Hello,

Our crews maintain overhead lines and radio masts. They climb for every tool, rope end and meter that was left on the ground, and we want to fly those up instead. Please design an FPV quadcopter in the 13 inch propeller class, flown from its nose camera. Our own crews and those of our sister companies will take about 300 a year.

It must lift 6 kg, slung with our 20 mm webbing, 1 mm thick, and hover with it for at least 4 minutes. Without a load it should stay up for 15 minutes and reach 70 km/h, so that it can look along a line first. We work up to 5 km away, in line of sight. It starts from a board 900 mm square and weighs no more than 3.2 kg without its battery.

We already own the batteries: 8-cell lithium polymer packs of 29.6 V and 8 Ah, 1.5 kg, about 165 mm long and 58 mm wide, with XT90 plugs. We also own the goggles, so please use the matching video set. Its camera is 19 mm wide with M2 side threads. Its transmitter measures 33 x 33 x 10.5 mm, has M2 threads on a 20 mm square and two antenna ports, and gives off about 10 W. The pilot must be able to set the camera anywhere from level to 35 degrees up.

The aircraft travels in a case of 500 x 350 x 200 mm inside, battery apart. It works in dry weather from -5 to 40 °C and lands on gravel and stubble. We do our own repairs, so a crew must be able to change a broken arm, motor included, in the field in 10 minutes without soldering.

We understand that you have moulding, board assembly, machining, printing, sheet and laminate cutting, and coating in house, and suppliers for castings, composites, windings, springs, rubber and electronics.

Regards,
Fleet manager, line maintenance

The designer's answer:

**What 6 kg does to the numbers**

I budget 2.8 kg for the aircraft. With the pack and full payload it takes off at 2.8 + 1.5 + 6 = 10.3 kg, so each rotor hovers at 25 N. I size each for 48 N, 1.9 times that, to leave room for gusts and control.

For a hard pull-out I double the full thrust to 96 N at the motor. At the inner root screw, 229 mm away, that is 22 N m.

**Where the rotors stand, and how the arms come off**

| Choice | Option | Result |
|---|---|---|
| Wheelbase | 500 mm | 23 mm between discs and 10 mm from disc to the pack's corner: too close |
| | **600 mm** | 94 mm between discs; swept square 754 mm |
| | 700 mm | swept square 825 mm, but the arm's bending mode drops to about 100 Hz, near the loaded hover speed |
| Arms | folding | the hinge must hold 22 N m without play, and a broken arm must still unscrew and unplug |
| | **detachable** | one joint serves both the case and the repair |
| Plates and tubes | carbon laminate | about 0.35 kg lighter, but a poor path for 29 W of heat |
| | **aluminium 6061** | heavier, within the mass limit, and doubles as heat sink |

**Arms meant to stay clear of the hover speed**

The tube is 20 x 20 x 1.5 mm, with I about 6,200 mm⁴. From the end of the body lobe to the motor is 152 mm, so k = 3EI/L³ = 365 N/mm. With about 0.4 kg at the tip, the mode lies near 150 Hz on a rigid root. I estimate hover at 117 Hz loaded, so at 117 x √(4.3/10.3) = 76 Hz empty. The real root gives a little and lowers the mode, so its distance from 117 Hz must be measured on a mounted arm.

Static strength isn't the limit. At the outer root screw the moment is 96 N x 168.5 mm = 16 N m, which gives about 35 MPa in the drilled tube alone, against a yield strength of about 240 MPa. Fatigue at the holes has yet to be worked out from the measured vibration.

**A root that slides in under a closed lid**

The tube lies in the 20 mm bay between two 3 mm body plates. Its root is skimmed by 0.15 mm and chamfered 1 mm, and a hook on the printed waist wall stops it where the screw holes meet.

Two M5 screws from above and two from below enter a glued aluminium insert, which also keeps the tube from being crushed. They stand 60.5 mm apart, so the outer pair takes 96 x 229 / 60.5 = 363 N. Two upright cheeks hook over tabs of both plates and are bolted across the tube.

The same bay height holds the two stacked boards. Their screws end 1 mm below the lid.

**Rotor drives without gears**

| Per rotor | Needed | Available |
|---|---|---|
| Loaded hover | 0.6 N m (estimate), 24 A | 1.0 N m steady (estimate) |
| Full thrust | 0.6 x 48/25 = 1.15 N m, 46 A | 1.5 N m, 60 A peak |
| Motor plug | 24 A in hover | 30 A steady, 60 A peak |

A 380 rpm/V outrunner turns 11,250 rpm unloaded on 29.6 V and gives 0.025 N m/A, so the propeller sits directly on it. At full thrust the speed is about 117 x √(48/25) = 162 turns a second. That takes 162 x 60 / 380 + 46 x 0.048 = 27.8 V at the motor, so of the pack's 29.6 V, its own sag, the leads and the speed controller may take only 1.8 V together. If the packs' resistance proves too high for that, the motor needs a winding with more rpm/V. With 203 mm of pitch, 162 turns a second are 33 m/s of pitch speed, and still about 25 m/s once the current is held to 90 A; 70 km/h is 19 m/s.

Thrust pulls the shaft upward. A washer and screw pass it to the lower 696 bearing, which bears on a shoulder in the motor base. A spacer between the inner rings keeps the clamping force off the balls.

Two laminate plates flank the tube under each motor. Their upper lobes guard the motor and their lower lobes are the feet. Motor seat and lower tie key into them with tabs, and two cross bolts hold the set.

**Getting heat out of a closed bay**

The speed controller loses about 19 W in a loaded hover. Two soft pads and an aluminium sink lead it into the bottom plate. At an estimated 1.2 K/W this heat alone puts the board 23 K above the air. The transmitter stands on the same plate, which passes heat on to the arms under the rotors.

**Pieces and processes at 300 a year**

| Pieces | Material | Process | What it asks of the shape |
|---|---|---|---|
| Body plates | aluminium 6061 | laser-cut, anodised | flat, edges broken for hands and straps |
| Motor seat, lower tie, heat sink | aluminium 6061 | laser-cut, tumbled, anodised; sink also milled | flat, 2.5 or 3 mm |
| Arm tube | aluminium 6061 | sawn, milled, drilled | stock section |
| Cheeks, motor side plates | phenolic laminate | routed | inside corners of 1.1 mm radius or more |
| Walls, tail cap | PETG | printed | flat face down; the cap on its side |
| Standoffs, sleeves, spacer | aluminium 6061 | turned | round |
| Root insert | aluminium 6061 | milled from square bar | glue gap in the tube |
| Motor base; bell | aluminium 6061; 7075 | turned and milled | fits masked from anodising |
| Flux ring; shaft | mild steel; stainless 420 | turned; turned, hardened and ground | grinding undercut |
| Propellers | PA6-GF30 | moulded, one tool for each hand | draft, edges of at least 0.6 mm |
| Battery pads; thermal pads, dampers | rubber; silicone | cut from sheet | flat |
| Boards | FR4 | assembled | 30.5 mm hole square |

Six wall shapes at 300 to 600 each don't justify moulds. Propellers do: a twisted blade must repeat closely to balance.

**Bought parts and wiring**

I buy stators, magnets, bearings, plugs, the video set, a 915 MHz receiver and its antenna. Two 8 AWG leads run from the XT90 socket in the tail deck to the speed controller, with capacitors across them. They are bowed so that the lid can be raised. Three 14 AWG leads run along each arm to a plug in the waist wall. The two video antennas lean back and outward and pass the discs with about 30 mm to spare.

**Assembly and field repair**

Motors and arms are built aside. The bottom plate takes standoffs, sink, boards and walls, then the lid closes. The arms slide in last, and the propellers follow after the direction test. To change an arm, a crew undoes four root screws, one cross bolt and one plug.

**Check against the brief**

| Target | Verdict |
|---|---|
| 6 kg payload | to be tested; 48 N a rotor, if the pack's voltage allows it, is 1.9 times the loaded weight for 2 s, then 1.14 times |
| 4 min loaded | to be tested; 80 % of 8 Ah at an estimated 74 A gives 5.2 min |
| 15 min empty | to be tested; 74 x (4.3/10.3)^1.5 = 20 A gives 19 min |
| 70 km/h, 5 km | to be tested |
| 900 mm board | met, 754 mm |
| 3.2 kg | 2.8 kg by estimate as drawn, which leaves 0.4 kg for longer feet and fuse; to be weighed with both |
| Pack, webbing, video set | webbing met, 20 x 1 mm in a way of 21 x 1.3 mm; video set met, 19 mm camera in a 20 mm gap, transmitter on its 20 mm square; pack open: centred and 58 mm wide, it clears the antenna plugs by only 2 mm, so your packs must be measured, and the antenna sockets moved outward if any is too wide |
| Camera level to 35° | met, 0 to 40°, after easing its screws |
| Case | to be checked with the longer feet; fits as drawn: body 334 x 217 x 33 mm, each arm with its leads 295 x 54 x 89 mm, propellers and video antennas off; stacked with the propellers, 33 + 89 + 4 x 14 = 178 mm of 200 mm |
| Arm change in 10 min | no soldering; time to be tested |
| -5 to 40 °C | to be tested; the PETG walls touch the warm plate |
| Gravel and stubble | missed: gravel touches the root cheeks, the belly and the antenna's clips, and stubble taller than 65 mm reaches the propellers; land on the starting board there. The feet under the motors must grow, by a length to be worked out from gravel and stubble, at some cost in mass and case height; feet and arms must then be checked for vibration at hover speed |

The weak spots, all still open except the wear of thread patches and propeller nuts, which I accept with the upkeep named:

- After 2 s the current is held to 90 A, to spare the plugs. Sustained thrust is then only (90/74)^(2/3) = 1.14 times the loaded weight, so it climbs gently with 6 kg. A longer gust could bring it down, so crews need a wind limit for loaded flight that keeps every call for more than 90 A within those 2 s. A test with 6 kg on a nearly empty pack must set it, and show that plugs, motors and arms bear the bursts.
- Full throttle passes through the arms' 150 Hz mode. Either the arms must become stiffer, or the flight controller must keep the rotors out of that range; the thrust left then has to be worked out.
- The belly stands 6 mm above the ground, the receiver antenna's clips 3 mm and the root cheeks 1 mm, so a bulky load needs a stand or a line. The longer feet must raise all three.
- Root screws and the cross bolts at the roots come out for every packing into the case. Thread locker would have to be renewed each time and, forgotten or still wet, would let an arm work loose in flight, so these screws have nylon patches instead. Crews must renew them after five removals, the usual life of a patch, or as soon as one turns in by hand. The propeller nuts come off as often and hold by nylon inserts, which wear too, so the same rule goes for them.
- No fuse lies in the motors' supply. The battery plug is the only isolator. A short could start a fire, so the positive lead needs a fuse at the battery socket, slow enough to pass every full-thrust burst of 74 x 1.9^1.5 = 194 A. Its rating, its breaking capacity at the full pack's 33.6 V and its place in the tail have yet to be worked out.

The model that follows still lacks the longer feet and the fuse. Both must be added, the arms' mode dealt with and the wind limit set, before its release.

design.py (build123d, millimetres) builds the pieces and their assembly, and ends with product, the parts list, where each made piece names the folder of its shop programs. Its other words: bodies: what moves as one, the first standing still; joins: how the copies of a body hold; joints: a tree, each at 0 in the pose drawn; holds_by: the pair that keeps a setting, or hand, or load; stops: copies that meet at the end of a range; cables: drawn only; order: each copy with the way it comes from, and how far; show: about six seconds of the product at work; carries: the load of its use; yearly: how many are made in a year; spec: the ratings, loads, sizes and flows of such a product; drives: what moves each axis; tools: tool points with their payload; balances: it walks, flies, swims or balances. Part 1 of 2:

FILE: design.py
"""13 inch FPV quadcopter with four detachable square-tube arms. Nose toward -y, feet on z = 0."""
import math

from build123d import *


# ---------------------------------------------------------------- frame
WHEELBASE = 600
MOTOR_R = WHEELBASE / 2
PLATE = 3
BAY = 20                        # clear height between the body plates
ARM_Z = 19                      # height of the arms' centre lines
BAY_Z0, BAY_Z1 = ARM_Z - BAY / 2, ARM_Z + BAY / 2
BOTTOM_Z, TOP_Z = BAY_Z0 - PLATE, BAY_Z1 + PLATE
CUTTER_R = 1.1                  # smallest inside corner of a routed plate
SLOT_W = PLATE + 0.3            # tab slots
SLOT_EXTRA = 1.6                # a slot is longer than its tab by its round corners
M2_CLEAR, M3_CLEAR, M3_WIDE, M4_CLEAR, M5_CLEAR = 2.2, 3.2, 3.5, 4.5, 5.5
PRESS_NUT_HOLE, PRESS_NUT_T = 4.2, 1.5          # M3 broaching nut for laminates and aluminium; its shank is as long as its head is thick

# Along an arm, r runs out from the centre and n runs across, positive toward the waist.
TUBE, TUBE_WALL, TUBE_CORNER = 20, 1.5, 1.5
TUBE_LENGTH, TUBE_END = 294.3, 350
TUBE_START = TUBE_END - TUBE_LENGTH
ROOT_PLAY, ROOT_LEAD_IN = 0.15, 1               # the root is skimmed and chamfered, so that it slides in under the closed lid
ROOT_SCREWS, ROOT_SCREW_LENGTH = (71, 131.5), 12
ROOT_BOLT_R = 121
INSERT, INSERT_R, INSERT_WINDOW_R, INSERT_WINDOW = TUBE - 2 * TUBE_WALL - 0.3, (63, 139), 96, (36, 12)      # backs the tube at its root
BOLT_SLEEVE_D, GLUE_GAP = 5, 0.05               # sleeves against crushing
LOBE_R, LOBE_ROUND, SKIM_R = 148, 8, 149
CHEEK_R, CHEEK_LOBE, CHEEK_HIGH, CHEEK_CHAMFER, CHEEK_TAIL_R, CHEEK_TAB = 122.5, 26, 36, 3.5, 94, 14

# body plates
WAIST_X, FLANK_N, FLANK_X, SHOULDER_Y, SHOULDER_X = 47.8, 22.5, 82, 73, 41
DECK_X, NECK_Y, TAIL_Y = 24.5, 59.5, 146.5
NOSE_X, NOSE_STEP_Y, NOSE_Y, NOTCH_Y = 21, -108, -155, -139
STRAP_X, STRAP_SLOT = 32, (3.5, 34)             # a 20 mm strap passes between the stack's nuts
INNER_VENT = [(4.5, 12), (9.5, 12), (16, 19), (16, 32), (11.5, 33), (4.5, 21)]
OUTER_VENT = [(12, 50.5), (12, 45.5), (19, 37.5), (25, 37.5), (25, 43), (18, 50.5)]
TAIL_VENTS = [(0, 90, 7, 31), (12.3, 75, 5.5, 14), (12.3, 100, 5.5, 22)]        # x, y, width, length
FLOOR_VENTS = [(4.5, 19, 5, 14), (4.5, -19, 5, 14), (20, 92, 4, 30), (0, -76, 22, 26)]       # beside the heat sink's bridge and the video transmitter, and in the nose
PEG_AT, PEG = (86, 15.5), (7, 3)
PAD_Y, PAD_LENGTH, PAD_WIDTH, PAD_T = (1, 51.5), 49, 11.5, 3

# standoffs
STANDOFF_D, STANDOFF_THREAD = 5, 7
WAIST_POST, FLANK_POST, SHOULDER_POST = (42, 0), (64, 42), (42.5, 65)
NOSE_POST, CAMERA_POST, TAIL_POST = (19.5, -103), (17, -142.5), (18.3, 142)
POSTS = [(sx * x, y) for x, y in (WAIST_POST, NOSE_POST, CAMERA_POST, TAIL_POST) for sx in (1, -1)] + \
        [(sx * x, sy * y) for x, y in (FLANK_POST, SHOULDER_POST) for sx in (1, -1) for sy in (1, -1)]

POST_HOLE, POST_BOSS, WALL_PLAY = STANDOFF_D + 0.5, 9.4, 0.25
WAIST_WALL_X, HOUSING_N, HOUSING_R = (47, 50.5), (21.8, 25), (70, 92)
BLISTER_WALL, BLISTER_RAMP, BLISTER_SETBACK = 1.5, 3, 3     # round the motor socket, where it stands out of the wall
STOP_N, STOP_T = (3, 14.5), 4.5                 # the hook against which an arm's end seats
SIDE_WALL_X, CORNER_Y = (23, 27), 61.5
INLET, INLET_CHAMFER = (13, 19), 1.6
NOSE_WALL = [(27, -105), (24, -110), (24, -123), (21, -137)]
CAP_Y, CAP_DISH = (137.7, 148.5), 1
TONGUE = (2, 3.5)                               # width and length of a tail wall's end inside the cap
NOSE_RIB = (3, 8)                               # thickness and height of a nose wall's prop against the camera cheek
RAIL_X, RAIL_Z, CLIP_WALL = (12.4, 15.5), (1.6, 4.8), 1.4       # slender, so that the rails spring aside on rough ground
WEB_X, WEB_LENGTH, WEB_T, WEB_RIB = 10.5, 12.5, 1.6, 6

# motor mounts
MOUNT_LENGTH, MOUNT_HIGH, MOUNT_BOLTS, MOUNT_TAB = 101, 38, 40, 10
MOUNT_WAIST = (-13.5, 3.5)                      # lower and upper edge between the lobes; the motor's side screws back out above it
MOUNT_SLOT_AT, MOUNT_SLOT = (15, -4.5), (19, 4.5)
SEAT_D, MOTOR_PCD, ACCESS_D = 47, 30, 8         # motor face: 4 x M4 on a 30 circle
TIE_WINDOW = (60, 12)                           # the motor screws are reached through it
CROSS_BOLTS = (MOTOR_R - MOUNT_BOLTS, MOTOR_R + MOUNT_BOLTS)

# ---------------------------------------------------------------- motor: 4214, 380 rpm/V, 12 slots, 14 poles; z from its seat
MOTOR_D, MOTOR_HIGH = 49, 32.5
BEARING_D, BEARING_BORE, BEARING_W, BEARING_RING = 15, 6, 5, 8.9        # 696ZZ
BEARING_Z, BEARING_SEAT = (4, 20), BEARING_D + 0.02                     # the outer rings are bonded with retaining compound, which holds to 175 C
BEARING_FLOAT = 0.4                             # the upper bearing seats on the spacer, clear of its shoulder, so that the shaft's screw doesn't load the balls
SPACER_BORE, SPACER_COLLAR = 6.1, (12.6, 3)     # between the inner rings; its collar keeps it in line until the shaft is in
BASE_D, BASE_T, BASE_NOTCH, BASE_NOTCH_R, BASE_NOTCH_CORNER, BRIDGE_R = 44, 5, 11, 11.5, 3, 18
TOWER_D, TOWER_STEP_D, TOWER_BORE = 18, 21, 13
STATOR_D, STACK_Z, STACK, SLOTS, TOOTH, YOKE_D, SHOE, COIL_END = 42, 10, 14, 12, 3.6, 23, 1.2, 2.8
POLES, MAGNET_T, MAGNET_ARC, MAGNET_SLOT_ARC = 14, 1.4, 19, 19.3
RING_Z, SKIRT_Z, SKIRT_D = (5.8, 26), 8.5, 48.2
RING_BORE = 45.4                                # leaves enough steel behind the magnets to carry their flux unsaturated
BELL_SPIGOT, BELL_BORE, BELL_RIM_Z, BELL_SEAT_D = 4, 43, 28.5, 20
SPOKES, SPOKE_W, WINDOW_R, WINDOW_FLOOR = 6, 6.5, 11.5, 26.8
SHAFT_TOP, SHAFT_THREAD, CENTRE_D = 56.5, 14, 2.4
SHAFT_PRESS_D, SHAFT_PRESS, SHOULDER_D, COLLAR_D, COLLAR_T = 7, 0.043, 8.4, 9.6, 3      # H7/x6 in the bell, which holds the shaft against the lock nut's drag
WASHER_D, WASHER_T = 9, 0.8                     # ISO 7093, M3
SHAFT_TAP, SHAFT_DRILL = 7, 9
JOURNAL_D, CLAMP_GAP = BEARING_BORE - 0.008, 0.3        # g6: the shaft slides in, and ends short of the washer, so that its screw clamps the inner rings
UNDERCUT_R, UNDERCUT_D, UNDERCUT_LENGTH = 0.4, 5.6, 2   # DIN 509 E 0.4 x 0.2 at the shoulder, clear of the bearing's R0.2 corner
TOWER_TOP = BEARING_Z[1] + BEARING_W
HUB_Z = TOWER_TOP + COLLAR_T
SHAFT_FOOT = BEARING_Z[0] + CLAMP_GAP
SPACER_LENGTH = BEARING_Z[1] - BEARING_Z[0] - BEARING_W
LEAD_D, LEAD_R, LEAD_PITCH, SLEEVE_T = 3, 30, 3.1, 3.8                  # 14 AWG silicone
LEAD_Z = SLEEVE_T / 2

# ---------------------------------------------------------------- propeller: 13 x 8, three blades; z from its underside
PROP_D, BLADES, HUB_D, HUB_HIGH, PROP_BORE, HUB_PARTING, HUB_DRAFT = 330.2, 3, 23, 12.5, 6.03, 6.5, 1.5
HUB_POCKET_R, HUB_POCKET_FLOOR, HUB_RIB, HUB_POCKET_CORNER = (5.4, 8.9), 2.6, 3.8, 1.5       # one pocket between each two blades, and a rib behind each
BLADE = [  # radius, leading edge y and z, trailing edge y and z, thickness, thickness of the edges; the root swells to blend into the hub
    (4.5, 9.6, 9.2, -9.6, 2.9, 6, 3), (12, 7.9, 9.7, -9.7, 2.3, 5.5, 2.5), (22, 7.8, 11, -11, 1.3, 4.7, 1.2), (42, 8.9, 12.3, -14.2, 0.5, 4.4, 0.6), (66, 9.6, 12.7, -15, 1, 4, 0.6),
    (95, 9.2, 12.3, -13.9, 3.8, 3.3, 0.6), (124, 7.8, 11.4, -10.9, 6.6, 2.6, 0.6), (146, 5.9, 10.7, -7.9, 7.9, 1.9, 0.6), (157, 4.2, 10.3, -6.5, 8.3, 1.4, 0.6),
    (162, 1, 9.7, -5.9, 8.5, 1.1, 0.6), (PROP_D / 2, -3.4, 9, -5.6, 8.6, 0.9, 0.6)]
BLADE_SECTIONS = 50

# ---------------------------------------------------------------- electrics
STACK_PITCH, STACK_HOLE, BOARD_T = 30.5, 4, 1.6                         # flight stack standard: 30.5 square, M3 in grommets
ESC_SIZE, FC_SIZE, BOARD_CORNER = (57, 56), 40.6, 3
GROMMET_D, GROMMET_FOOT, GROMMET_HEAD = 6, 2.9, 2.1
GROMMET_HIGH = GROMMET_FOOT + BOARD_T + GROMMET_HEAD
ESC_Z = BAY_Z0 + PRESS_NUT_T + GROMMET_FOOT
FC_Z = ESC_Z + GROMMET_HIGH
ESC_TOP, FC_TOP = ESC_Z + BOARD_T, FC_Z + BOARD_T
PHASE_PAD_X, PHASE_PAD_Y, BATTERY_PAD = 26.1, (3.1, 9, 21.7), (5.3, 23.6)
SINK_X, SINK_LENGTH, SINK_T, GAP_PAD_T = (10.5, 23.6), 54, 2.5, 2       # under the MOSFETs and their vias, clear of the leads' solder joints
STRAP_WAY = (21, 1.3)                                                   # the payload strap passes under the heat sink
SINK_BRIDGE, SINK_WINDOW = 24, 9                                        # between the floor vents, and open under the surge diode
HARNESS_X, VTX_PLUG_X, RECEIVER_PLUG_X, USB_Y = -3.6, 5, -5, 5          # sockets at the boards' edges
SOCKET_Z = 1.5                                                          # middle of a JST SH socket above its board
USB_PORT_Y, USB_PORT, USB_PORT_DEEP, USB_FLANGE = 8.5, (9.8, 5), 7, (8, 1)      # its flange lies flush in the wall and takes the plug's push
WIRE_D, SIGNAL_LEAD_D, CAPACITOR_LEAD_D, BATTERY_LEAD_D, COAX_D = 0.8, 2, 2.4, 6.3, 1.4     # 28 AWG, USB and camera, 16 AWG, 8 AWG, pigtails
PLUG_N, PLUG_PITCH, PLUG_ROUND, PLUG_SKIN = 19.2, 5.4, 3.7, 0.9         # MT60 motor connector: three 3.5 contacts on a triangle, two of them next to the arm
PLUG_PINS = [(PLUG_N, PLUG_PITCH / 2), (PLUG_N + PLUG_PITCH * math.sin(math.pi / 3), 0), (PLUG_N, -PLUG_PITCH / 2)]     # n, z
PLUG_R, PLUG_NOSE, PLUG_GROOVES = (84, 103, 130), 8, (113, 118, 121, 124)
WIRE_N, WIRE_PITCH = (21, 20.1), 3.3                                    # the inner leads, one above the other, beside the flank post and behind it
XT90_Y, XT90_FLANGE, XT90_BODY, XT90_SCREW_X, XT90_PITCH, XT90_DEEP = 128.5, (42, 17, 3.5), (23, 12.5), 16.3, 11, 9     # XT90E-M
XT90_CUP, XT90_COVER = (6.5, 6), 7.5                                    # solder cups, and the cover that parts them
VTX_Y, VTX_SIZE, VTX_PITCH = 90, (33, 33, 10.5), 20                     # 20 square, M2
VTX_CAMERA_X, VTX_SOCKET_Z, VTX_PORT = -8, 7, (11, 2.2)                 # in its front: sockets for camera and supply, and x, z of the two antenna ports
RECEIVER_Y, RECEIVER_SIZE, COAX_Z = 124, (12, 12, 3), 5.2
CAPACITOR_Y, CAPACITOR_D, CAPACITOR_LENGTH, CAPACITOR_PITCH, CAPACITOR_TAB = 48, 10, 16, 10.5, 5        # four cans on a board of their own
SMA_AT, SMA_LEAN, SMA_SWING, SMA_D, SMA_AF, SMA_WALL = (32.3, 76.5, 25), 30.5, 32, 6.35, 8, 3       # SMA, 1/4-36
SMA_TOP, SMA_TAIL, SMA_PLUG_Z = 8.5, 9, (3.5, 16.5)
WHIP_LENGTH, WHIP_D, WHIP_HEAD = 158, 3.6, (14, 15)
DIPOLE_AT, DIPOLE_SPAN, DIPOLE_SLEEVE = (171.5, 6), 146, 3
CAMERA_AT, CAMERA_W, CAMERA_GAP, CAMERA_LOCK_R = (-149, 19.5), 19, 20, 6                            # 19 mm micro camera, M2
CAMERA_FRONT, CAMERA_BACK, CAMERA_THREAD, LENS_D = 9.5, 8, 3.5, 11
CAMERA_TILT, CAMERA_TILT_MAX = 5, 40
CAMERA_TABS, CAMERA_CHEEK_BACK = ((-131, 8), (-147, 5)), -123           # y, length
CAMERA_TAB_PLAY, CAMERA_PINCH = 0.15, 0.08                              # the cheeks are higher than the bay, so that the plates clamp them
DAMPER_T = (CAMERA_GAP - CAMERA_W) / 2

# name, direction of the arm, side on which its waist lies, direction of the first blade
ARMS = [("rear left", 45, -1, 64), ("rear right", 135, 1, 114.5), ("front right", 225, -1, 115.5), ("front left", 315, 1, 65.5)]

UP = (Align.CENTER, Align.CENTER, Align.MIN)
DOWN = (Align.CENTER, Align.CENTER, Align.MAX)
QUADRANTS = [(1, 1), (-1, 1), (-1, -1), (1, -1)]
STACK_HOLES = [(sx * STACK_PITCH / 2, sy * STACK_PITCH / 2) for sx, sy in QUADRANTS]
VTX_HOLES = [(sx * VTX_PITCH / 2, VTX_Y + sy * VTX_PITCH / 2) for sx, sy in QUADRANTS]


# ---------------------------------------------------------------- sketch helpers
def on_arm(r, n):
    """x, y of a point on the arm of the first quadrant."""
    return (r + n) / math.sqrt(2), (r - n) / math.sqrt(2)


def across(n, x=None, y=None):
    """Where the line n of that arm meets a given x or y."""
    return (x, x - n * math.sqrt(2)) if y is None else (y + n * math.sqrt(2), y)


def flipped(points, sx=1, sy=1):
    return [(sx * p[0], sy * p[1], *p[2:]) for p in points]


def outline(points, radius=0):
    """A closed outline; a third number at a point is that corner's own radius."""
    if sum(a[0] * b[1] - a[1] * b[0] for a, b in zip(points, [*points[1:], points[0]])) < 0:
        points = points[::-1]
    with BuildSketch() as sketch:
        Polygon(*[p[:2] for p in points], align=None)
        for p in points:
            if r := p[2] if len(p) > 2 else radius:
                fillet(sketch.vertices().sort_by_distance((p[0], p[1], 0))[0], r)
    return sketch.sketch


def both_sides(half):
    return half + flipped(half, sx=-1)[::-1]


def turned(profile):
    """The solid of revolution about z of a list of (diameter, z); a third number is that corner's radius."""
    section = Plane.XZ * outline([(d / 2, *rest) for d, *rest in profile])
    with BuildPart() as part:
        revolve(section, Axis.Z)
    return part.part


def hexagon(across_flats):
    with BuildSketch() as sketch:
        RegularPolygon(across_flats / 2, 6, major_radius=False)
    return sketch.sketch


# ---------------------------------------------------------------- body plates
def body_plate(nose, flank, tail):
    """What both body plates share: arm lobes with tabs for the cheeks, screw holes, strap slots and the camera cheeks' slots."""
    half = TUBE / 2
    lobe = [(SHOULDER_X, SHOULDER_Y, 2), (*across(-half, y=SHOULDER_Y), 2), (*on_arm(LOBE_R, -half), LOBE_ROUND), (*on_arm(LOBE_R, half), LOBE_ROUND), *flank]
    shape = outline(both_sides([*nose, *flipped(lobe, sy=-1), *lobe[::-1], *tail]))
    with BuildSketch() as sketch:
        add(shape)
        with PolarLocations(CHEEK_R, 4, start_angle=45):
            Rectangle(CHEEK_TAB, TUBE + 2 * PLATE)
            with GridLocations(CHEEK_TAB + 2 * CUTTER_R, TUBE, 2, 2):
                Circle(CUTTER_R, mode=Mode.SUBTRACT)
        for r in ROOT_SCREWS:
            with PolarLocations(r, 4, start_angle=45):
                Circle(M5_CLEAR / 2, mode=Mode.SUBTRACT)
        with Locations(*POSTS):
            Circle(M3_CLEAR / 2, mode=Mode.SUBTRACT)
        with GridLocations(2 * STRAP_X, 1, 2, 1):
            RectangleRounded(*STRAP_SLOT, 1.5, mode=Mode.SUBTRACT)
        (rear_y, rear), (front_y, front) = CAMERA_TABS
        with Locations((0, rear_y)), GridLocations(CAMERA_GAP + PLATE, 1, 2, 1):
            Rectangle(PLATE + CAMERA_TAB_PLAY, rear + CAMERA_TAB_PLAY, mode=Mode.SUBTRACT)
        with Locations((0, front_y)):
            Rectangle(CAMERA_GAP + 2 * PLATE + CAMERA_TAB_PLAY, front + CAMERA_TAB_PLAY, mode=Mode.SUBTRACT)
    return sketch.sketch


def make_top_plate():
    nose = [(CAMERA_GAP / 2, NOTCH_Y, CUTTER_R), (CAMERA_GAP / 2, NOSE_Y, 1), (NOSE_X, NOSE_Y, 2), (NOSE_X, NOSE_STEP_Y - 5, 3), (DECK_X, NOSE_STEP_Y, 3), (DECK_X, -NECK_Y, 2)]
    flank = [(*across(TUBE / 2, x=FLANK_X), 2), (*across(FLANK_N, x=FLANK_X), 2), (*across(FLANK_N, x=WAIST_X), 3)]
    blank = body_plate(nose, flank, [(DECK_X, NECK_Y, 2), (DECK_X, TAIL_Y, 3)])
    vents = [outline(flipped(vent, sx, sy), 2.5) for vent in (INNER_VENT, OUTER_VENT) for sx, sy in QUADRANTS]
    with BuildPart() as part:
        with BuildSketch():
            add(blank)
            add(vents, mode=Mode.SUBTRACT)
            for x, y, width, length in TAIL_VENTS:
                with Locations(*{(x, y), (-x, y)}):
                    RectangleRounded(width, length, 2.2, mode=Mode.SUBTRACT)
            with Locations((0, XT90_Y)):
                RectangleRounded(XT90_BODY[0] + 0.4, XT90_BODY[1] + 0.4, 2, mode=Mode.SUBTRACT)
                with GridLocations(2 * XT90_SCREW_X, 1, 2, 1):
                    Circle(M3_CLEAR / 2, mode=Mode.SUBTRACT)
            with PolarLocations(PEG_AT[0], 4, start_angle=45) as arms:
                pegs = [place * Pos(0, arm[2] * PEG_AT[1]) for place, arm in zip(arms.local_locations, ARMS)]
            with Locations(*pegs):
                SlotOverall(PEG[0] + 2 * WALL_PLAY, PEG[1] + 2 * WALL_PLAY, mode=Mode.SUBTRACT)
        extrude(amount=PLATE)
    return part.part


def make_bottom_plate():
    """Flush with the printed walls. It spreads the heat of speed controller and video transmitter to the arms."""
    side = SIDE_WALL_X[1]
    nose = [(CAMERA_GAP / 2, NOTCH_Y, CUTTER_R), (CAMERA_GAP / 2, NOSE_Y + 1, 1), (NOSE_X - 0.5, NOSE_Y + 1, 2), *[(x, y, 3) for x, y in NOSE_WALL[::-1]], (side, -CORNER_Y, 1.5)]
    corner = on_arm(HOUSING_R[1], HOUSING_N[1])
    flank = [(*across(TUBE / 2, x=corner[0]), 2), (*corner, 1), (*across(HOUSING_N[1], x=WAIST_WALL_X[1]), 3)]
    blank = body_plate(nose, flank, [(side, CORNER_Y, 1.5), (side, CAP_Y[1] - 0.1, 2)])
    with BuildPart() as part:
        with BuildSketch():
            add(blank)
            with Locations(*STACK_HOLES):
                Circle(PRESS_NUT_HOLE / 2, mode=Mode.SUBTRACT)
            with Locations(*VTX_HOLES):
                Circle(M2_CLEAR / 2, mode=Mode.SUBTRACT)
            for x, y, width, length in FLOOR_VENTS:
                with Locations(*{(x, y), (-x, y)}):
                    RectangleRounded(width, length, 0.4 * width, mode=Mode.SUBTRACT)
        extrude(amount=PLATE)
    return part.part


def make_standoff():
    d = STANDOFF_D
    blank = turned([(0, 0), (d - 0.6, 0), (d, 0.3), (d, BAY - 0.3), (d - 0.6, BAY), (0, BAY)])
    with BuildPart() as part:
        add(blank)
        Cylinder(2.5 / 2, BAY, align=UP, mode=Mode.SUBTRACT)
        with Locations((0, 0, 0), (0, 0, BAY - STANDOFF_THREAD)):       # M3 from both ends
            Cylinder(3 / 2, STANDOFF_THREAD, align=UP, mode=Mode.SUBTRACT)
    return part.part


def make_battery_pad():
    x = PAD_LENGTH / 2
    shape = outline(both_sides([(x - 4, 0), (x, 3.5), (x, PAD_WIDTH), (14, PAD_WIDTH), (9, PAD_WIDTH - 4.5)]), 1.5)
    with BuildPart() as part:
        extrude(shape, PAD_T)
    return part.part


# ---------------------------------------------------------------- printed walls (z = 0 on the bottom plate)
def plug_section(r, grow=0):
    """The motor connector's rounded triangle at r, on an arm whose waist lies toward +y."""
    triangle = outline(PLUG_PINS)
    with BuildSketch(Plane.YZ.offset(r)) as sketch:
        add(triangle)
        offset(amount=PLUG_ROUND + grow)
    return sketch.sketch


def make_waist_wall():
    """Closes one waist, holds the motor sockets of the two arms beside it, and stops these arms where their screw holes meet."""
    (r0, r1), (n0, n1), (x0, x1) = HOUSING_R, HOUSING_N, WAIST_WALL_X
    tube_side, back, lead_in = TUBE / 2 + WALL_PLAY, TUBE_START - STOP_T, 1.5 * ROOT_LEAD_IN
    stop = [on_arm(TUBE_START, tube_side), on_arm(TUBE_START, STOP_N[0]), (*on_arm(back, STOP_N[0]), 1.5), (*on_arm(back, STOP_N[1]), 3), on_arm(r0, STOP_N[1])]
    half = [(*across(n1, x=x1), 3), (*on_arm(r1, n1), 0.8), on_arm(r1, tube_side + lead_in), on_arm(r1 - lead_in, tube_side), *stop, on_arm(r0, n0), (*across(n0, x=x0), 3)]
    plan = outline(half + flipped(half, sy=-1)[::-1])

    # in the arm's own frame, the waist toward +y
    room, apex = LEAD_D / 2 + 0.4, PLUG_PINS[1][0] + PLUG_ROUND + WALL_PLAY + BLISTER_WALL
    pocket, bulge = plug_section(PLUG_R[0], WALL_PLAY), plug_section(r0, WALL_PLAY + BLISTER_WALL)
    ramp = outline([(r0, n1 - 1), (r0, n1), (r0 + BLISTER_RAMP, apex + 1), (r1 - BLISTER_SETBACK, apex + 1), (r1 - BLISTER_SETBACK, n1 - 1)])
    inner_way = outline([(r0 - 1, PLUG_N - room), (PLUG_R[0], PLUG_N - room), (PLUG_R[0], WIRE_N[0] + room), (r0 + 3, WIRE_N[0] + room), (r0 - 1, n0)])
    outer_way = outline([(r0 + 2, n0), (PLUG_R[0], n0), (PLUG_R[0], PLUG_PINS[1][0] + room), (PLUG_R[0] - 4, PLUG_PINS[1][0] + room), (r0 + 2, WIRE_N[0] + room - 0.3)])
    with BuildPart() as cuts:
        extrude(inner_way, WIRE_PITCH + room, both=True)        # ways for the leads, with a skin of plastic between them and the post
        extrude(outer_way, room, both=True)
        with Locations((sum(FLANK_POST) / math.sqrt(2), (FLANK_POST[0] - FLANK_POST[1]) / math.sqrt(2))):
            Cylinder(POST_HOLE / 2 + 1.2, BAY, mode=Mode.SUBTRACT)
        extrude(pocket, r1 - PLUG_R[0] + 1)
    with BuildPart() as lugs:
        extrude(bulge, r1 - r0)
        extrude(ramp, BAY / 2, both=True, mode=Mode.INTERSECT)
        with BuildSketch(Plane.XY.offset(BAY / 2)), Locations(PEG_AT):
            SlotOverall(*PEG)
        extrude(amount=PLATE)
    with BuildPart() as part:
        with BuildSketch():
            add(plan)
            with Locations(WAIST_POST):
                Circle(POST_BOSS / 2)
                Rectangle(x0 - WAIST_POST[0] + 1, POST_BOSS, align=(Align.MIN, Align.CENTER))
            with Locations(WAIST_POST, FLANK_POST, *flipped([FLANK_POST], sy=-1)):
                Circle(POST_HOLE / 2, mode=Mode.SUBTRACT)
        extrude(amount=BAY)
        for shape, mode in ((lugs.part, Mode.ADD), (cuts.part, Mode.SUBTRACT)):
            shape = Pos(0, 0, BAY / 2) * Rot(0, 0, -45) * shape
            add([shape, shape.mirror(Plane.XZ)], mode=mode)
        for high, deep in ((USB_PORT[1], USB_PORT_DEEP + WALL_PLAY), USB_FLANGE):     # takes the USB port on the left, and lets air out on the right
            with BuildSketch(Plane.YZ.offset(x1)), Locations((USB_PORT_Y, FC_TOP + SOCKET_Z - BAY_Z0)):
                RectangleRounded(USB_PORT[0] + 2 * WALL_PLAY, high + 2 * WALL_PLAY, 1.5)
            extrude(amount=-deep, mode=Mode.SUBTRACT)
    return part.part


def shoulder(run):
    """Plan of a side wall in the first quadrant: the block that bears against the arm, the slanting corner, then the given run."""
    inner, outer = SIDE_WALL_X
    tube_side = -TUBE / 2 - WALL_PLAY
    return outline([(*on_arm(HOUSING_R[0], tube_side), 1.5), across(tube_side, y=SHOULDER_Y - 1.5), (across(tube_side, y=SHOULDER_Y - 1.5)[0], SHOULDER_Y), (SHOULDER_X, SHOULDER_Y, 2), (outer, CORNER_Y, 1.5), *run,
                    (inner, CORNER_Y - 7.5, 1.5), (SHOULDER_POST[0] - 6, SHOULDER_POST[1] - 0.5, 1)])


def make_nose_wall_left():
    outer = flipped(NOSE_WALL, sy=-1)
    inner = [(x - 3.5, y) for x, y in outer[:0:-1]] + [(SIDE_WALL_X[0], outer[0][1] - 1)]
    plan = shoulder([(*p, 3) for p in outer[:-1]] + outer[-1:] + inner)
    corner = Vector(SHOULDER_X - SIDE_WALL_X[1], SHOULDER_Y - CORNER_Y)
    window = Plane(Vector(SIDE_WALL_X[1], CORNER_Y, BAY / 2) + corner * 0.45, x_dir=corner, z_dir=corner.cross(Vector(0, 0, 1)))
    x, y = INLET[0] / 2, INLET[1] / 2
    mouth, throat = (outline([(0, -y * share), (x * share, 0), (0, y * share), (-x * share, 0)], 1.5 * share) for share in (1, 0.72))
    posts, cheek_side = [SHOULDER_POST, *flipped([NOSE_POST], sy=-1)], CAMERA_GAP / 2 + PLATE + WALL_PLAY
    with BuildPart() as part:
        with BuildSketch():
            add(plan)
            with Locations(posts[1]):
                Circle(POST_BOSS / 2)
            with Locations(*posts):
                Circle(POST_HOLE / 2, mode=Mode.SUBTRACT)
        extrude(amount=BAY)
        with Locations((cheek_side, outer[-1][1])):
            Box(inner[0][0] + 1 - cheek_side, *NOSE_RIB, align=(Align.MIN, Align.MAX, Align.MIN))
        loft([window * mouth, window.offset(INLET_CHAMFER) * throat], ruled=True, mode=Mode.SUBTRACT)       # air inlet
        extrude(window * throat, 3.9, mode=Mode.SUBTRACT)
        mirror(about=Plane.XZ, mode=Mode.REPLACE)
    return part.part


def make_nose_wall_right():
    left = make_nose_wall_left()
    with BuildPart() as part:
        mirror(left, Plane.YZ)
    return part.part


def sma_plane(side, z0=0):
    """The face on which an antenna socket stands; the antenna points along its z."""
    lean, swing = math.radians(SMA_LEAN), math.radians(SMA_SWING)
    axis = (side * math.sin(lean) * math.sin(swing), math.sin(lean) * math.cos(swing), math.cos(lean))
    return Plane((side * SMA_AT[0], SMA_AT[1], SMA_AT[2] - z0), x_dir=(math.cos(swing), -side * math.sin(swing), 0), z_dir=axis)


def make_tail_wall_left():
    inner, outer = SIDE_WALL_X
    end = CAP_Y[0] - WALL_PLAY
    tongue, tip = inner + TONGUE[0], end + TONGUE[1]
    plan = shoulder([(outer, end), (tongue, end), (tongue, tip, 0.6), (inner, tip, 0.6)])
    face = sma_plane(1, BAY_Z0)
    boss_plan = outline([(outer - 1, CORNER_Y - 1), (SHOULDER_X + 0.5, SHOULDER_Y - 1), (SHOULDER_X + 0.5, SHOULDER_Y + 8.5, 2), (outer - 1, SHOULDER_Y + 15)])
    with BuildPart() as boss:
        extrude(boss_plan, BAY)
        split(bisect_by=face, keep=Keep.BOTTOM)
        split(bisect_by=Plane((outer, SHOULDER_Y + 4.5, 0), z_dir=(-0.35, -1, 1)), keep=Keep.TOP)
    with BuildPart() as part:
        extrude(plan, BAY)
        add(boss.part)
        with Locations(SHOULDER_POST):
            Cylinder(POST_HOLE / 2, BAY, align=UP, mode=Mode.SUBTRACT)
        with Locations(face):
            Cylinder(5.2, 12, align=UP, mode=Mode.SUBTRACT)                 # room for the nut
            Cylinder(SMA_D / 2 + 0.15, SMA_WALL, align=DOWN, mode=Mode.SUBTRACT)
        extrude(face.offset(-SMA_WALL) * hexagon(SMA_AF + 0.4), -25, mode=Mode.SUBTRACT)     # keeps the socket from turning
        with BuildSketch(Plane.YZ.offset(inner - 1)), Locations((CORNER_Y + 6.5, 0)):       # way for the pigtail
            RegularPolygon(6.5, 4)
        extrude(amount=6, mode=Mode.SUBTRACT)
    return part.part


def make_tail_wall_right():
    left = make_tail_wall_left()
    with BuildPart() as part:
        mirror(left, Plane.YZ)
    return part.part


def make_tail_cap():
    """Closes the tail. Two rails reach back and down, and end in clips for the receiver's antenna."""
    (y0, y1), x = CAP_Y, SIDE_WALL_X[1]
    y, z = DIPOLE_AT[0], DIPOLE_AT[1] - BAY_Z0
    eye, (low, high) = DIPOLE_SLEEVE / 2 + CLIP_WALL, RAIL_Z
    fall = (z - (low + high) / 2) / (y - y1)
    plan = outline(both_sides([(x, y0), (x, y1, 2)]))

    def strip(length, thick):
        """Side view of what follows the rails' underside from inside the cap."""
        foot, tip = low - 2 * fall, low + length * fall
        return outline([(y1 - 2, foot), (y1 + length, tip), (y1 + length, tip + thick), (y1 - 2, foot + thick)])
    rail, web, rib = strip(y - y1, high - low), strip(WEB_LENGTH, WEB_T), strip(y - y1 - 5.5, WEB_T)
    with BuildPart() as part:
        with BuildSketch():
            add(plan)
            with Locations((0, y1)):
                Ellipse(RAIL_X[1], CAP_DISH, mode=Mode.SUBTRACT)
            with Locations(TAIL_POST, *flipped([TAIL_POST], sx=-1)):
                Circle(POST_HOLE / 2, mode=Mode.SUBTRACT)
            with Locations((0, y0)), GridLocations(2 * SIDE_WALL_X[0] + TONGUE[0], 1, 2, 1):
                Rectangle(TONGUE[0] + 2 * WALL_PLAY, 2 * TONGUE[1], mode=Mode.SUBTRACT)
        extrude(amount=BAY)
        with BuildSketch(Plane.YZ.offset(RAIL_X[0]), Plane.YZ.offset(-RAIL_X[1])):
            add(rail)
            with Locations((y, z)):
                Circle(eye)
                Circle(DIPOLE_SLEEVE / 2 + 0.05, mode=Mode.SUBTRACT)
                Rectangle(eye + 1, DIPOLE_SLEEVE - 0.6, align=(Align.MIN, Align.CENTER), mode=Mode.SUBTRACT)
            with Locations((y + eye + 0.6, z)):
                RegularPolygon(2.5, 4, mode=Mode.SUBTRACT)                  # lead-in
        extrude(amount=RAIL_X[1] - RAIL_X[0])
        extrude(Plane.YZ * web, WEB_X, both=True)
        extrude(Plane.YZ * rib, WEB_RIB / 2, both=True)
        with Locations(Plane.XZ.offset(-y0)), Locations((0, COAX_Z)):       # way for the coaxial lead and its U.FL plug
            Cylinder(1.6, y1 - y0, align=DOWN, mode=Mode.SUBTRACT)
    return part.part


# ---------------------------------------------------------------- arms
def make_arm_tube():
    """Along x, which is r."""
    with BuildPart() as milled:
        with Locations((TUBE_START, 0, -TUBE / 2)):
            Box(TUBE_LENGTH, TUBE, TUBE - ROOT_PLAY, align=(Align.MIN, Align.CENTER, Align.MIN))
        chamfer(milled.faces().sort_by(Axis.X)[0].edges(), ROOT_LEAD_IN)
        with Locations((SKIM_R, 0)):
            Box(TUBE_END - SKIM_R, TUBE, TUBE, align=(Align.MIN, Align.CENTER, Align.CENTER))
    with BuildPart() as part:
        with BuildSketch(Plane.YZ.offset(TUBE_START)):
            RectangleRounded(TUBE, TUBE, TUBE_CORNER)
            Rectangle(TUBE - 2 * TUBE_WALL, TUBE - 2 * TUBE_WALL, mode=Mode.SUBTRACT)
        extrude(amount=TUBE_LENGTH)
        add(milled.part, mode=Mode.INTERSECT)
        with Locations(*[(r, 0) for r in ROOT_SCREWS]):
            Cylinder(M5_CLEAR / 2, TUBE, mode=Mode.SUBTRACT)
        with Locations((ROOT_BOLT_R, 0)):
            Cylinder(M3_WIDE / 2, TUBE, rotation=(90, 0, 0), mode=Mode.SUBTRACT)
        with Locations(*[(r, 0) for r in CROSS_BOLTS]):
            Cylinder(BOLT_SLEEVE_D / 2, TUBE, rotation=(90, 0, 0), mode=Mode.SUBTRACT)
        with Locations((MOTOR_R, 0)), GridLocations(MOTOR_PCD, 1, 2, 1):    # two motor screws and their access holes
            Cylinder(M4_CLEAR / 2, TUBE / 2, align=UP, mode=Mode.SUBTRACT)
            Cylinder(ACCESS_D / 2, TUBE / 2, align=DOWN, mode=Mode.SUBTRACT)
    return part.part


def make_root_insert():
    """Glued into the tube. The root screws go into it from above and below, and the cross bolt passes through it."""
    r0, r1 = INSERT_R
    with BuildPart() as part:
        with BuildSketch(Plane.YZ.offset(r0)):
            Rectangle(INSERT, INSERT)
        extrude(amount=r1 - r0)
        nose = part.faces().sort_by(Axis.X)[-1].edges()
        chamfer([nose.sort_by(Axis.Y)[-1], nose.sort_by(Axis.Z)[-1]], 0.8)      # lead-in
        with BuildSketch():
            with Locations(*[(r, 0) for r in ROOT_SCREWS]):
                Circle(5 / 2)       # M5
            with Locations((INSERT_WINDOW_R, 0)):
                RectangleRounded(*INSERT_WINDOW, 3.5)
        extrude(amount=INSERT / 2, both=True, mode=Mode.SUBTRACT)
        with Locations((ROOT_BOLT_R, 0)):
            Cylinder(M3_WIDE / 2, INSERT, rotation=(90, 0, 0), mode=Mode.SUBTRACT)
    return part.part


def make_bolt_sleeve():
    d = BOLT_SLEEVE_D - GLUE_GAP
    return turned([(M3_CLEAR, 0), (d - 0.6, 0), (d, 0.3), (d, TUBE - 0.3), (d - 0.6, TUBE), (M3_CLEAR, TUBE)])


def root_cheek(hole, tail):
    """Flanks the tube at its root and takes the tabs of both body plates. x is r, y is height above the arm's centre."""
    r0, r1, high, c = CHEEK_R - CHEEK_LOBE / 2, CHEEK_R + CHEEK_LOBE / 2, CHEEK_HIGH / 2, CHEEK_CHAMFER
    half = [(CHEEK_TAIL_R, BAY / 2 - 0.3, 0), (r0, BAY / 2 - 0.3, CUTTER_R)] * tail + [(r0, high - c), (r0 + c, high), (r1 - c, high), (r1, high - c)]
    shape = outline(half + flipped(half, sy=-1)[::-1], 3)
    with BuildPart() as part:
        with BuildSketch():
            add(shape)
            with Locations((CHEEK_R, 0)), GridLocations(1, BAY + PLATE, 1, 2):
                RectangleRounded(CHEEK_TAB + SLOT_EXTRA, SLOT_W, CUTTER_R, mode=Mode.SUBTRACT)
            with Locations((ROOT_BOLT_R, 0)):
                Circle(hole / 2, mode=Mode.SUBTRACT)
        extrude(amount=PLATE)
    return part.part


def make_root_cheek():
    """On the waist side. It ends short of the motor socket, so that it lifts off its tabs once the plug is pulled."""
    return root_cheek(M3_CLEAR, tail=False)


def make_root_nut_cheek():
    return root_cheek(PRESS_NUT_HOLE, tail=True)


def mount_plate(hole):
    """Side plate of a motor mount: the upper lobes guard the motor, the lower ones are feet."""
    x, y, (low, high) = MOUNT_LENGTH / 2, MOUNT_HIGH / 2, MOUNT_WAIST
    shape = outline(both_sides([(24.5, low), (30, -y), (x - 5, -y), (x, -y + 5), (x, y - 6), (x - 5.5, y), (31, y), (22.5, high)]), 2.5)
    with BuildPart() as part:
        with BuildSketch():
            add(shape)
            with GridLocations(2 * MOUNT_BOLTS, TUBE + PLATE, 2, 2):
                RectangleRounded(MOUNT_TAB + SLOT_EXTRA, SLOT_W, CUTTER_R, mode=Mode.SUBTRACT)
            with GridLocations(2 * MOUNT_BOLTS, 1, 2, 1):
                Circle(hole / 2, mode=Mode.SUBTRACT)
            with Locations(MOUNT_SLOT_AT, *flipped([MOUNT_SLOT_AT], sx=-1)):
                RectangleRounded(*MOUNT_SLOT, 1.8, mode=Mode.SUBTRACT)
        extrude(amount=PLATE)
    return part.part


def make_mount_plate():
    return mount_plate(M3_CLEAR)


def make_mount_nut_plate():
    return mount_plate(PRESS_NUT_HOLE)


def tabbed_strip():
    """As wide as the tube, with a tab at each corner for the side plates."""
    with BuildSketch() as sketch:
        Rectangle(2 * MOUNT_BOLTS + MOUNT_TAB, TUBE)
        with GridLocations(2 * MOUNT_BOLTS, 1, 2, 1):
            Rectangle(MOUNT_TAB, TUBE + 2 * PLATE)
        with GridLocations(2 * (MOUNT_BOLTS - CUTTER_R) - MOUNT_TAB, TUBE, 2, 2):
            Circle(CUTTER_R, mode=Mode.SUBTRACT)
    return sketch.sketch


def make_motor_seat():
    strip = tabbed_strip()
    with BuildPart() as part:
        with BuildSketch() as sketch:
            add(strip)
            Circle(SEAT_D / 2)
            fillet([v for v in sketch.vertices() if abs(math.hypot(v.X, v.Y) - SEAT_D / 2) < 0.01 and abs(abs(v.Y) - TUBE / 2) < 0.01], 2)
            Circle(5, mode=Mode.SUBTRACT)
            with PolarLocations(MOTOR_PCD / 2, 4):
                Circle(M4_CLEAR / 2, mode=Mode.SUBTRACT)
            with GridLocations(2 * MOUNT_BOLTS - MOUNT_TAB, 1, 2, 1):
                Circle(M5_CLEAR / 2, mode=Mode.SUBTRACT)
        extrude(amount=PLATE)
    return part.part


def make_mount_tie():
    strip = tabbed_strip()
    with BuildPart() as part:
        with BuildSketch():
            add(strip)
            SlotOverall(*TIE_WINDOW, mode=Mode.SUBTRACT)
        extrude(amount=PLATE)
    return part.part


# ---------------------------------------------------------------- motor
BASE_OUTSIDE = [(BASE_D - 1, 0), (BASE_D, 0.5), (BASE_D, BASE_T), (TOWER_STEP_D, BASE_T), (TOWER_STEP_D, STACK_Z), (TOWER_D - 0.04, STACK_Z),
                (TOWER_D - 0.04, TOWER_TOP - 0.5), (TOWER_D - 0.64, TOWER_TOP)]
BASE_INSIDE = [(BEARING_D + 0.6, TOWER_TOP), (BEARING_SEAT, TOWER_TOP - 0.3), (BEARING_SEAT, BEARING_Z[1] - BEARING_FLOAT), (TOWER_BORE, BEARING_Z[1] - BEARING_FLOAT),
               (TOWER_BORE, BEARING_Z[0] + BEARING_W), (BEARING_SEAT, BEARING_Z[0] + BEARING_W), (BEARING_SEAT, 0.5), (BEARING_D + 1, 0)]
BELL_OUTSIDE = [(RING_BORE - 0.64, RING_Z[1] - BELL_SPIGOT), (RING_BORE - 0.04, RING_Z[1] - BELL_SPIGOT + 0.3), (RING_BORE - 0.04, RING_Z[1]), (MOTOR_D, RING_Z[1]), (MOTOR_D, BELL_RIM_Z),
                (MOTOR_D - 3, BELL_RIM_Z + 1.5), (BELL_SEAT_D + 1.6, MOTOR_HIGH - 0.8), (BELL_SEAT_D, MOTOR_HIGH)]
BELL_INSIDE = [(SHAFT_PRESS_D, MOTOR_HIGH), (SHAFT_PRESS_D, HUB_Z + 0.3), (SHAFT_PRESS_D + 0.6, HUB_Z), (BELL_BORE, HUB_Z), (BELL_BORE, RING_Z[1] - BELL_SPIGOT)]
RING_OUTSIDE = [(SKIRT_D - 0.6, RING_Z[0]), (SKIRT_D, RING_Z[0] + 0.3), (SKIRT_D, SKIRT_Z - 0.4), (MOTOR_D, SKIRT_Z), (MOTOR_D, RING_Z[1])]
RING_INSIDE = [(RING_BORE + 0.6, RING_Z[1]), (RING_BORE, RING_Z[1] - 0.3), (RING_BORE, RING_Z[0] + 0.6), (RING_BORE + 1.2, RING_Z[0])]
UNDERCUT = [(JOURNAL_D, TOWER_TOP - UNDERCUT_LENGTH), (UNDERCUT_D, TOWER_TOP - UNDERCUT_LENGTH + 0.75), (UNDERCUT_D, TOWER_TOP, UNDERCUT_R)]
SHAFT_JOURNAL = [(5.4, SHAFT_FOOT), (JOURNAL_D, SHAFT_FOOT + 0.3)]
SHAFT_HEAD = [(SHOULDER_D, TOWER_TOP), (COLLAR_D, TOWER_TOP + 0.6), (COLLAR_D, HUB_Z), (SHAFT_PRESS_D + SHAFT_PRESS, HUB_Z), (SHAFT_PRESS_D + SHAFT_PRESS, MOTOR_HIGH - 1),
              (6, MOTOR_HIGH - 0.2), (6, SHAFT_TOP - 0.7), (4.6, SHAFT_TOP)]
SPACER_OUTSIDE = [(SHOULDER_D, 0), (SHOULDER_D, (SPACER_LENGTH - SPACER_COLLAR[1]) / 2 - 1), (SPACER_COLLAR[0], (SPACER_LENGTH - SPACER_COLLAR[1]) / 2)]
SPACER_OUTSIDE += [(d, SPACER_LENGTH - z) for d, z in SPACER_OUTSIDE[::-1]]


def base_notch(end=BASE_D):
    """One of four openings between the screw lugs, for cooling air and the leads."""
    return outline([(BASE_NOTCH_R, -BASE_NOTCH / 2), (end, -BASE_NOTCH / 2), (end, BASE_NOTCH / 2), (BASE_NOTCH_R, BASE_NOTCH / 2)], BASE_NOTCH_CORNER)


def make_motor_base():
    """The stator's leads come down through a window at 45 degrees, which clocks it, and leave under a bridge that holds them on the seat, away from the rotor."""
    blank, notch, window = turned(BASE_OUTSIDE + BASE_INSIDE), base_notch(), base_notch(BRIDGE_R)
    with BuildPart() as part:
        add(blank)
        with BuildSketch():
            with PolarLocations(0, 3, start_angle=135, angular_range=270):
                add(notch)
            add(window, rotation=45)
            with PolarLocations(MOTOR_PCD / 2, 4):
                Circle(4 / 2)       # M4
        extrude(amount=BASE_T, mode=Mode.SUBTRACT)
        with BuildSketch():
            add(notch, rotation=45)
        extrude(amount=SLEEVE_T, mode=Mode.SUBTRACT)
    return part.part

def make_bearing_spacer():
    return turned([*SPACER_OUTSIDE, (SPACER_BORE + 0.6, SPACER_LENGTH), (SPACER_BORE, SPACER_LENGTH - 0.3), (SPACER_BORE, 0.3), (SPACER_BORE + 0.6, 0)])


def sector(r0, r1, count, bar, radius):
    """One of count openings between the radii, with bars of that width between them."""
    half = math.pi / count
    apex = bar / 2 / math.sin(half)
    wedge = outline([(apex, 0), (apex + 2 * r1 * math.cos(half), -2 * r1 * math.sin(half)), (apex + 2 * r1 * math.cos(half), 2 * r1 * math.sin(half))])
    with BuildSketch() as sketch:
        Circle(r1)
        Circle(r0, mode=Mode.SUBTRACT)
        add(wedge, mode=Mode.INTERSECT)
        fillet([v for v in sketch.vertices() if abs(v.Y) > 0.01], radius)
    return sketch.sketch


def bell_window():
    """Open at the rim."""
    return sector(WINDOW_R, MOTOR_D / 2 + 4, SPOKES, SPOKE_W, 2.6)


def magnet_slot():
    """The flanks are radial, like the magnet's."""
    slope = math.tan(math.radians(MAGNET_SLOT_ARC / 2))
    r0, r1 = BELL_BORE / 2 - 1, RING_BORE / 2 + 1
    return outline([(r0, -slope * r0), (r1, -slope * r1), (r1, slope * r1), (r0, slope * r0)])


def make_bell():
    """The teeth of its spigot space the magnets, which seat between them"""
    blank, window, slot = turned(BELL_OUTSIDE + BELL_INSIDE), bell_window(), magnet_slot()
    with BuildPart() as part:
        add(blank)
        with BuildSketch(Plane.XY.offset(WINDOW_FLOOR)), PolarLocations(0, SPOKES):
            add(window)
        extrude(amount=MOTOR_HIGH - WINDOW_FLOOR, mode=Mode.SUBTRACT)
        with BuildSketch(Plane.XY.offset(STACK_Z + STACK)), PolarLocations(0, POLES, start_angle=MAGNET_ARC / 2):
            add(slot)
        extrude(amount=-BELL_SPIGOT, mode=Mode.SUBTRACT)
    return part.part


def make_flux_ring():
    return turned(RING_OUTSIDE + RING_INSIDE)


def make_motor_shaft():
    """M6 for the propeller nut above, M3 for the retaining screw below."""
    bore = [(CENTRE_D, SHAFT_TOP), (0, SHAFT_TOP - CENTRE_D / 2), (0, SHAFT_FOOT + SHAFT_DRILL + 0.75), (2.5, SHAFT_FOOT + SHAFT_DRILL), (2.5, SHAFT_FOOT + SHAFT_TAP), (3, SHAFT_FOOT + SHAFT_TAP), (3, SHAFT_FOOT)]
    return turned(SHAFT_JOURNAL + UNDERCUT + SHAFT_HEAD + bore)


def make_magnet():
    r = RING_BORE / 2 - 0.03
    section = Plane.XZ * outline([(r - MAGNET_T, STACK_Z), (r, STACK_Z), (r, STACK_Z + STACK), (r - MAGNET_T, STACK_Z + STACK)])
    with BuildPart() as part:
        revolve(section, Axis.Z, MAGNET_ARC)
    return part.part


def make_stator_core():
    with BuildPart() as part:
        with BuildSketch(Plane.XY.offset(STACK_Z)):
            Circle(STATOR_D / 2)
            Circle(STATOR_D / 2 - SHOE, mode=Mode.SUBTRACT)
            with PolarLocations(STATOR_D / 2, SLOTS, start_angle=180 / SLOTS):
                Rectangle(4 * SHOE, 2, mode=Mode.SUBTRACT)
            with PolarLocations(YOKE_D / 2 - 1, SLOTS):
                Rectangle((STATOR_D - YOKE_D) / 2, TOOTH, align=(Align.MIN, Align.CENTER))
            Circle(YOKE_D / 2)
            Circle(TOWER_D / 2, mode=Mode.SUBTRACT)
        extrude(amount=STACK)
    return part.part


def make_winding():
    """Twelve coils and the ring of their links; the three ends go down through the base's window at 45 degrees."""
    r0, r1, middle = YOKE_D / 2 + 0.1, STATOR_D / 2 - SHOE - 0.7, STACK_Z + STACK / 2
    with BuildPart() as coil:
        for r in (r0, r1):
            with BuildSketch(Plane.YZ.offset(r)), Locations((0, middle)):
                RectangleRounded(2 * r * math.tan(math.pi / SLOTS) - 0.5, STACK + 2 * COIL_END, 2.4)
        loft(ruled=True)
        with Locations((r0, 0, middle)):
            Box(STATOR_D, TOOTH, STACK, mode=Mode.SUBTRACT)
    with BuildPart() as part:
        with Locations((0, 0, STACK_Z - COIL_END - 0.6)):
            Cylinder(r0 + 1.8, 1.6, align=UP)
            Cylinder(r0 - 0.3, 1.6, align=UP, mode=Mode.SUBTRACT)
        with PolarLocations(0, SLOTS):
            add(coil.part)
        with PolarLocations(r0 + 2, 1, start_angle=45), Locations((0, 0, LEAD_Z - 1)):
            Box(2.4, 2 * LEAD_PITCH + 2, STACK_Z - COIL_END - LEAD_Z + 1.5, align=UP)
    return part.part


def make_lead_sleeve():
    start = YOKE_D / 2 + 3.3
    with BuildPart() as part:
        with BuildSketch(Plane.YZ.rotated((0, 0, 45)).offset(start)), Locations((0, LEAD_Z)):
            SlotOverall(2 * LEAD_PITCH + SLEEVE_T, SLEEVE_T)
        extrude(amount=LEAD_R - start)
    return part.part


def make_bearing_inner():
    return turned([(BEARING_BORE, 0), (BEARING_RING, 0), (BEARING_RING, BEARING_W), (BEARING_BORE, BEARING_W)])


def make_bearing_outer():
    """With its balls and shields, which lie 0.3 under the faces."""
    inner, race = BEARING_RING + 0.1, BEARING_D - 2.4
    return turned([(inner, 0.3), (race, 0.3), (race, 0), (BEARING_D, 0), (BEARING_D, BEARING_W), (race, BEARING_W), (race, BEARING_W - 0.3), (inner, BEARING_W - 0.3)])


def make_thrust_washer():
    return turned([(M3_CLEAR, 0), (WASHER_D, 0), (WASHER_D, WASHER_T), (M3_CLEAR, WASHER_T)])


# ---------------------------------------------------------------- propellers
def blade_rows():
    """Sections at even steps along the leading edge, on curves that pass through the blade's rows and never overshoot them, so that both edges run fair and keep their lands."""
    steps = [math.dist(a[:2], b[:2]) for a, b in zip(BLADE, BLADE[1:])]
    rates = [[(v - u) / step for u, v in zip(a, b)] for a, b, step in zip(BLADE, BLADE[1:], steps)]
    slopes = [rates[0], *([2 * p * q / (p + q) if p * q > 0 else 0 for p, q in zip(a, b)] for a, b in zip(rates, rates[1:])), rates[-1]]
    rows = []
    for section in range(BLADE_SECTIONS):
        along, k = section * sum(steps) / (BLADE_SECTIONS - 1), 0
        while k < len(steps) - 1 and along > steps[k]:
            along, k = along - steps[k], k + 1
        t = along / steps[k]
        rows.append([a + (b - a) * t * t * (3 - 2 * t) + along * (1 - t) * (p * (1 - t) - q * t) for a, b, p, q in zip(BLADE[k], BLADE[k + 1], slopes[k], slopes[k + 1])])
    return rows


def aerofoil(r, y0, z0, y1, z1, thick, edge):
    """A blade section at radius r: a cambered back and a nearly flat face, between two narrow lands."""
    def side(share, way):
        steps = (0, 0.04, 0.14, 0.32, 0.55, 0.8, 1)
        return [Vector(r, y0 + u * (y1 - y0), z0 + u * (z1 - z0) + way * (edge / 2 + share * (thick - edge) * 2.6 * math.sqrt(u) * (1 - u))) for u in steps]
    back, face = side(0.9, 1), side(0.1, -1)
    spread = [0, 0.09, 0.2, 0.37, 0.58, 0.81, 1]
    return Wire([Edge.make_spline(back, parameters=spread), Edge.make_line(back[-1], face[-1]), Edge.make_spline(face, parameters=spread), Edge.make_line(face[0], back[0])])


def hub_pockets():
    pocket = sector(*HUB_POCKET_R, BLADES, HUB_RIB, HUB_POCKET_CORNER)
    with BuildPart() as part:
        with BuildSketch(Plane.XY.offset(HUB_HIGH + 1)), PolarLocations(0, BLADES, start_angle=180 / BLADES):
            add(pocket)
        extrude(amount=HUB_POCKET_FLOOR - HUB_HIGH - 1, taper=1)
    return part.part


def propeller_blank():
    """Hub and blades, turning anticlockwise seen from above, before the bore and pockets."""
    lean = 2 * math.tan(math.radians(HUB_DRAFT))
    hub = turned([(0, 0), (HUB_D - lean * HUB_PARTING, 0), (HUB_D, HUB_PARTING), (HUB_D - lean * (HUB_HIGH - HUB_PARTING), HUB_HIGH), (0, HUB_HIGH)])
    blade = Solid.make_loft([aerofoil(*row) for row in blade_rows()])
    with BuildPart() as part:
        add(hub)
        with PolarLocations(0, BLADES):
            add(blade)
    return part.part


def make_propeller_ccw():
    blank, pockets = propeller_blank(), hub_pockets()
    with BuildPart() as part:
        add(blank)
        add(pockets, mode=Mode.SUBTRACT)
        Cylinder(PROP_BORE / 2, HUB_HIGH, align=UP, mode=Mode.SUBTRACT)
    return part.part


def make_propeller_cw():
    other_hand = make_propeller_ccw()
    with BuildPart() as part:
        mirror(other_hand, Plane.XZ)
    return part.part


# ---------------------------------------------------------------- camera
def make_camera_cheek():
    """x is the aircraft's y, y its height. The lock screw runs in the curved slot, whose ends stop the tilt."""
    y, z = CAMERA_AT
    low, high = BAY_Z0 - CAMERA_PINCH / 2, BAY_Z1 + CAMERA_PINCH / 2
    shape = outline([(NOSE_Y, low, 1.5), (CAMERA_CHEEK_BACK, low), (CAMERA_CHEEK_BACK, high), (NOSE_Y + 1.5, high), (NOSE_Y, high - 4, 2)])
    width = 2 * CUTTER_R + 0.1
    spare = math.degrees((width - 2) / 2 / CAMERA_LOCK_R)
    with BuildPart() as part:
        with BuildSketch():
            add(shape)
            for at, length in CAMERA_TABS:
                with Locations((at, ARM_Z)):
                    Rectangle(length, BAY + 2 * PLATE)
                    with GridLocations(length + 2 * CUTTER_R, high - low, 2, 2):
                        Circle(CUTTER_R, mode=Mode.SUBTRACT)
            with Locations((y, z)):
                Circle(M2_CLEAR / 2, mode=Mode.SUBTRACT)
            with BuildLine(mode=Mode.PRIVATE) as path:
                CenterArc((y, z), CAMERA_LOCK_R, -90 - spare, 2 * spare - CAMERA_TILT_MAX)
            SlotArc(path.line.edge(), width, mode=Mode.SUBTRACT)
            with Locations((CAMERA_TABS[0][0] - 2, ARM_Z)):      # lightening window
                RectangleRounded(12, 10, 3, mode=Mode.SUBTRACT)
        extrude(amount=PLATE)
    return part.part


def make_camera_damper():
    with BuildPart() as part:
        with BuildSketch(), Locations((0, -CAMERA_LOCK_R / 2)):
            SlotOverall(CAMERA_LOCK_R + 7, 7, rotation=90)
            with GridLocations(1, CAMERA_LOCK_R, 1, 2):
                Circle(M2_CLEAR / 2, mode=Mode.SUBTRACT)
        extrude(amount=DAMPER_T)
    return part.part


def make_camera():
    """About its pivot, looking toward -y."""
    hood = turned([(0, 4), (CAMERA_W + 0.6, 4), (CAMERA_W + 0.6, CAMERA_FRONT - 1), (CAMERA_W - 1.4, CAMERA_FRONT), (LENS_D + 2, CAMERA_FRONT), (LENS_D, CAMERA_FRONT - 1), (LENS_D, CAMERA_FRONT - 2.5), (0, CAMERA_FRONT - 2.5)])
    with BuildPart() as part:
        with BuildSketch(Plane.XZ.offset(-CAMERA_BACK)):
            RectangleRounded(CAMERA_W, CAMERA_W, 1.5)
        extrude(amount=CAMERA_BACK + 4)
        add(hood, rotation=(90, 0, 0))
        with Locations(*[(x * (CAMERA_W - CAMERA_THREAD) / 2, 0, z) for x in (1, -1) for z in (0, -CAMERA_LOCK_R)]):
            Cylinder(2 / 2, CAMERA_THREAD, rotation=(0, 90, 0), mode=Mode.SUBTRACT)
    return part.part


def make_lens():
    with BuildPart() as part:
        with BuildSketch(Plane.XY):
            with BuildLine():
                y = 2.5 - CAMERA_FRONT
                Polyline((0, y - 2.3), (0, y), (LENS_D / 2, y), (LENS_D / 2, y - 0.8))
                TangentArc((0, y - 2.3), (LENS_D / 2, y - 0.8), tangent=(1, 0))
            make_face()
        revolve(axis=Axis.Y)
    return part.part


# ---------------------------------------------------------------- boards and bought electrics
def stack_board(width, length):
    with BuildPart() as part:
        with BuildSketch():
            RectangleRounded(width, length, BOARD_CORNER)
            with Locations(*STACK_HOLES):
                Circle(STACK_HOLE / 2, mode=Mode.SUBTRACT)
        extrude(amount=BOARD_T)
    return part.part


def make_speed_controller():
    return stack_board(*ESC_SIZE)


def make_flight_controller():
    return stack_board(FC_SIZE, FC_SIZE)


def make_grommet():
    neck = GROMMET_FOOT + BOARD_T
    return turned([(3, 0), (GROMMET_D - 1, 0), (GROMMET_D, 0.8), (GROMMET_D, GROMMET_FOOT), (STACK_HOLE, GROMMET_FOOT), (STACK_HOLE, neck), (GROMMET_D, neck),
                   (GROMMET_D, GROMMET_HIGH - 0.8), (GROMMET_D - 1, GROMMET_HIGH), (3, GROMMET_HIGH)])
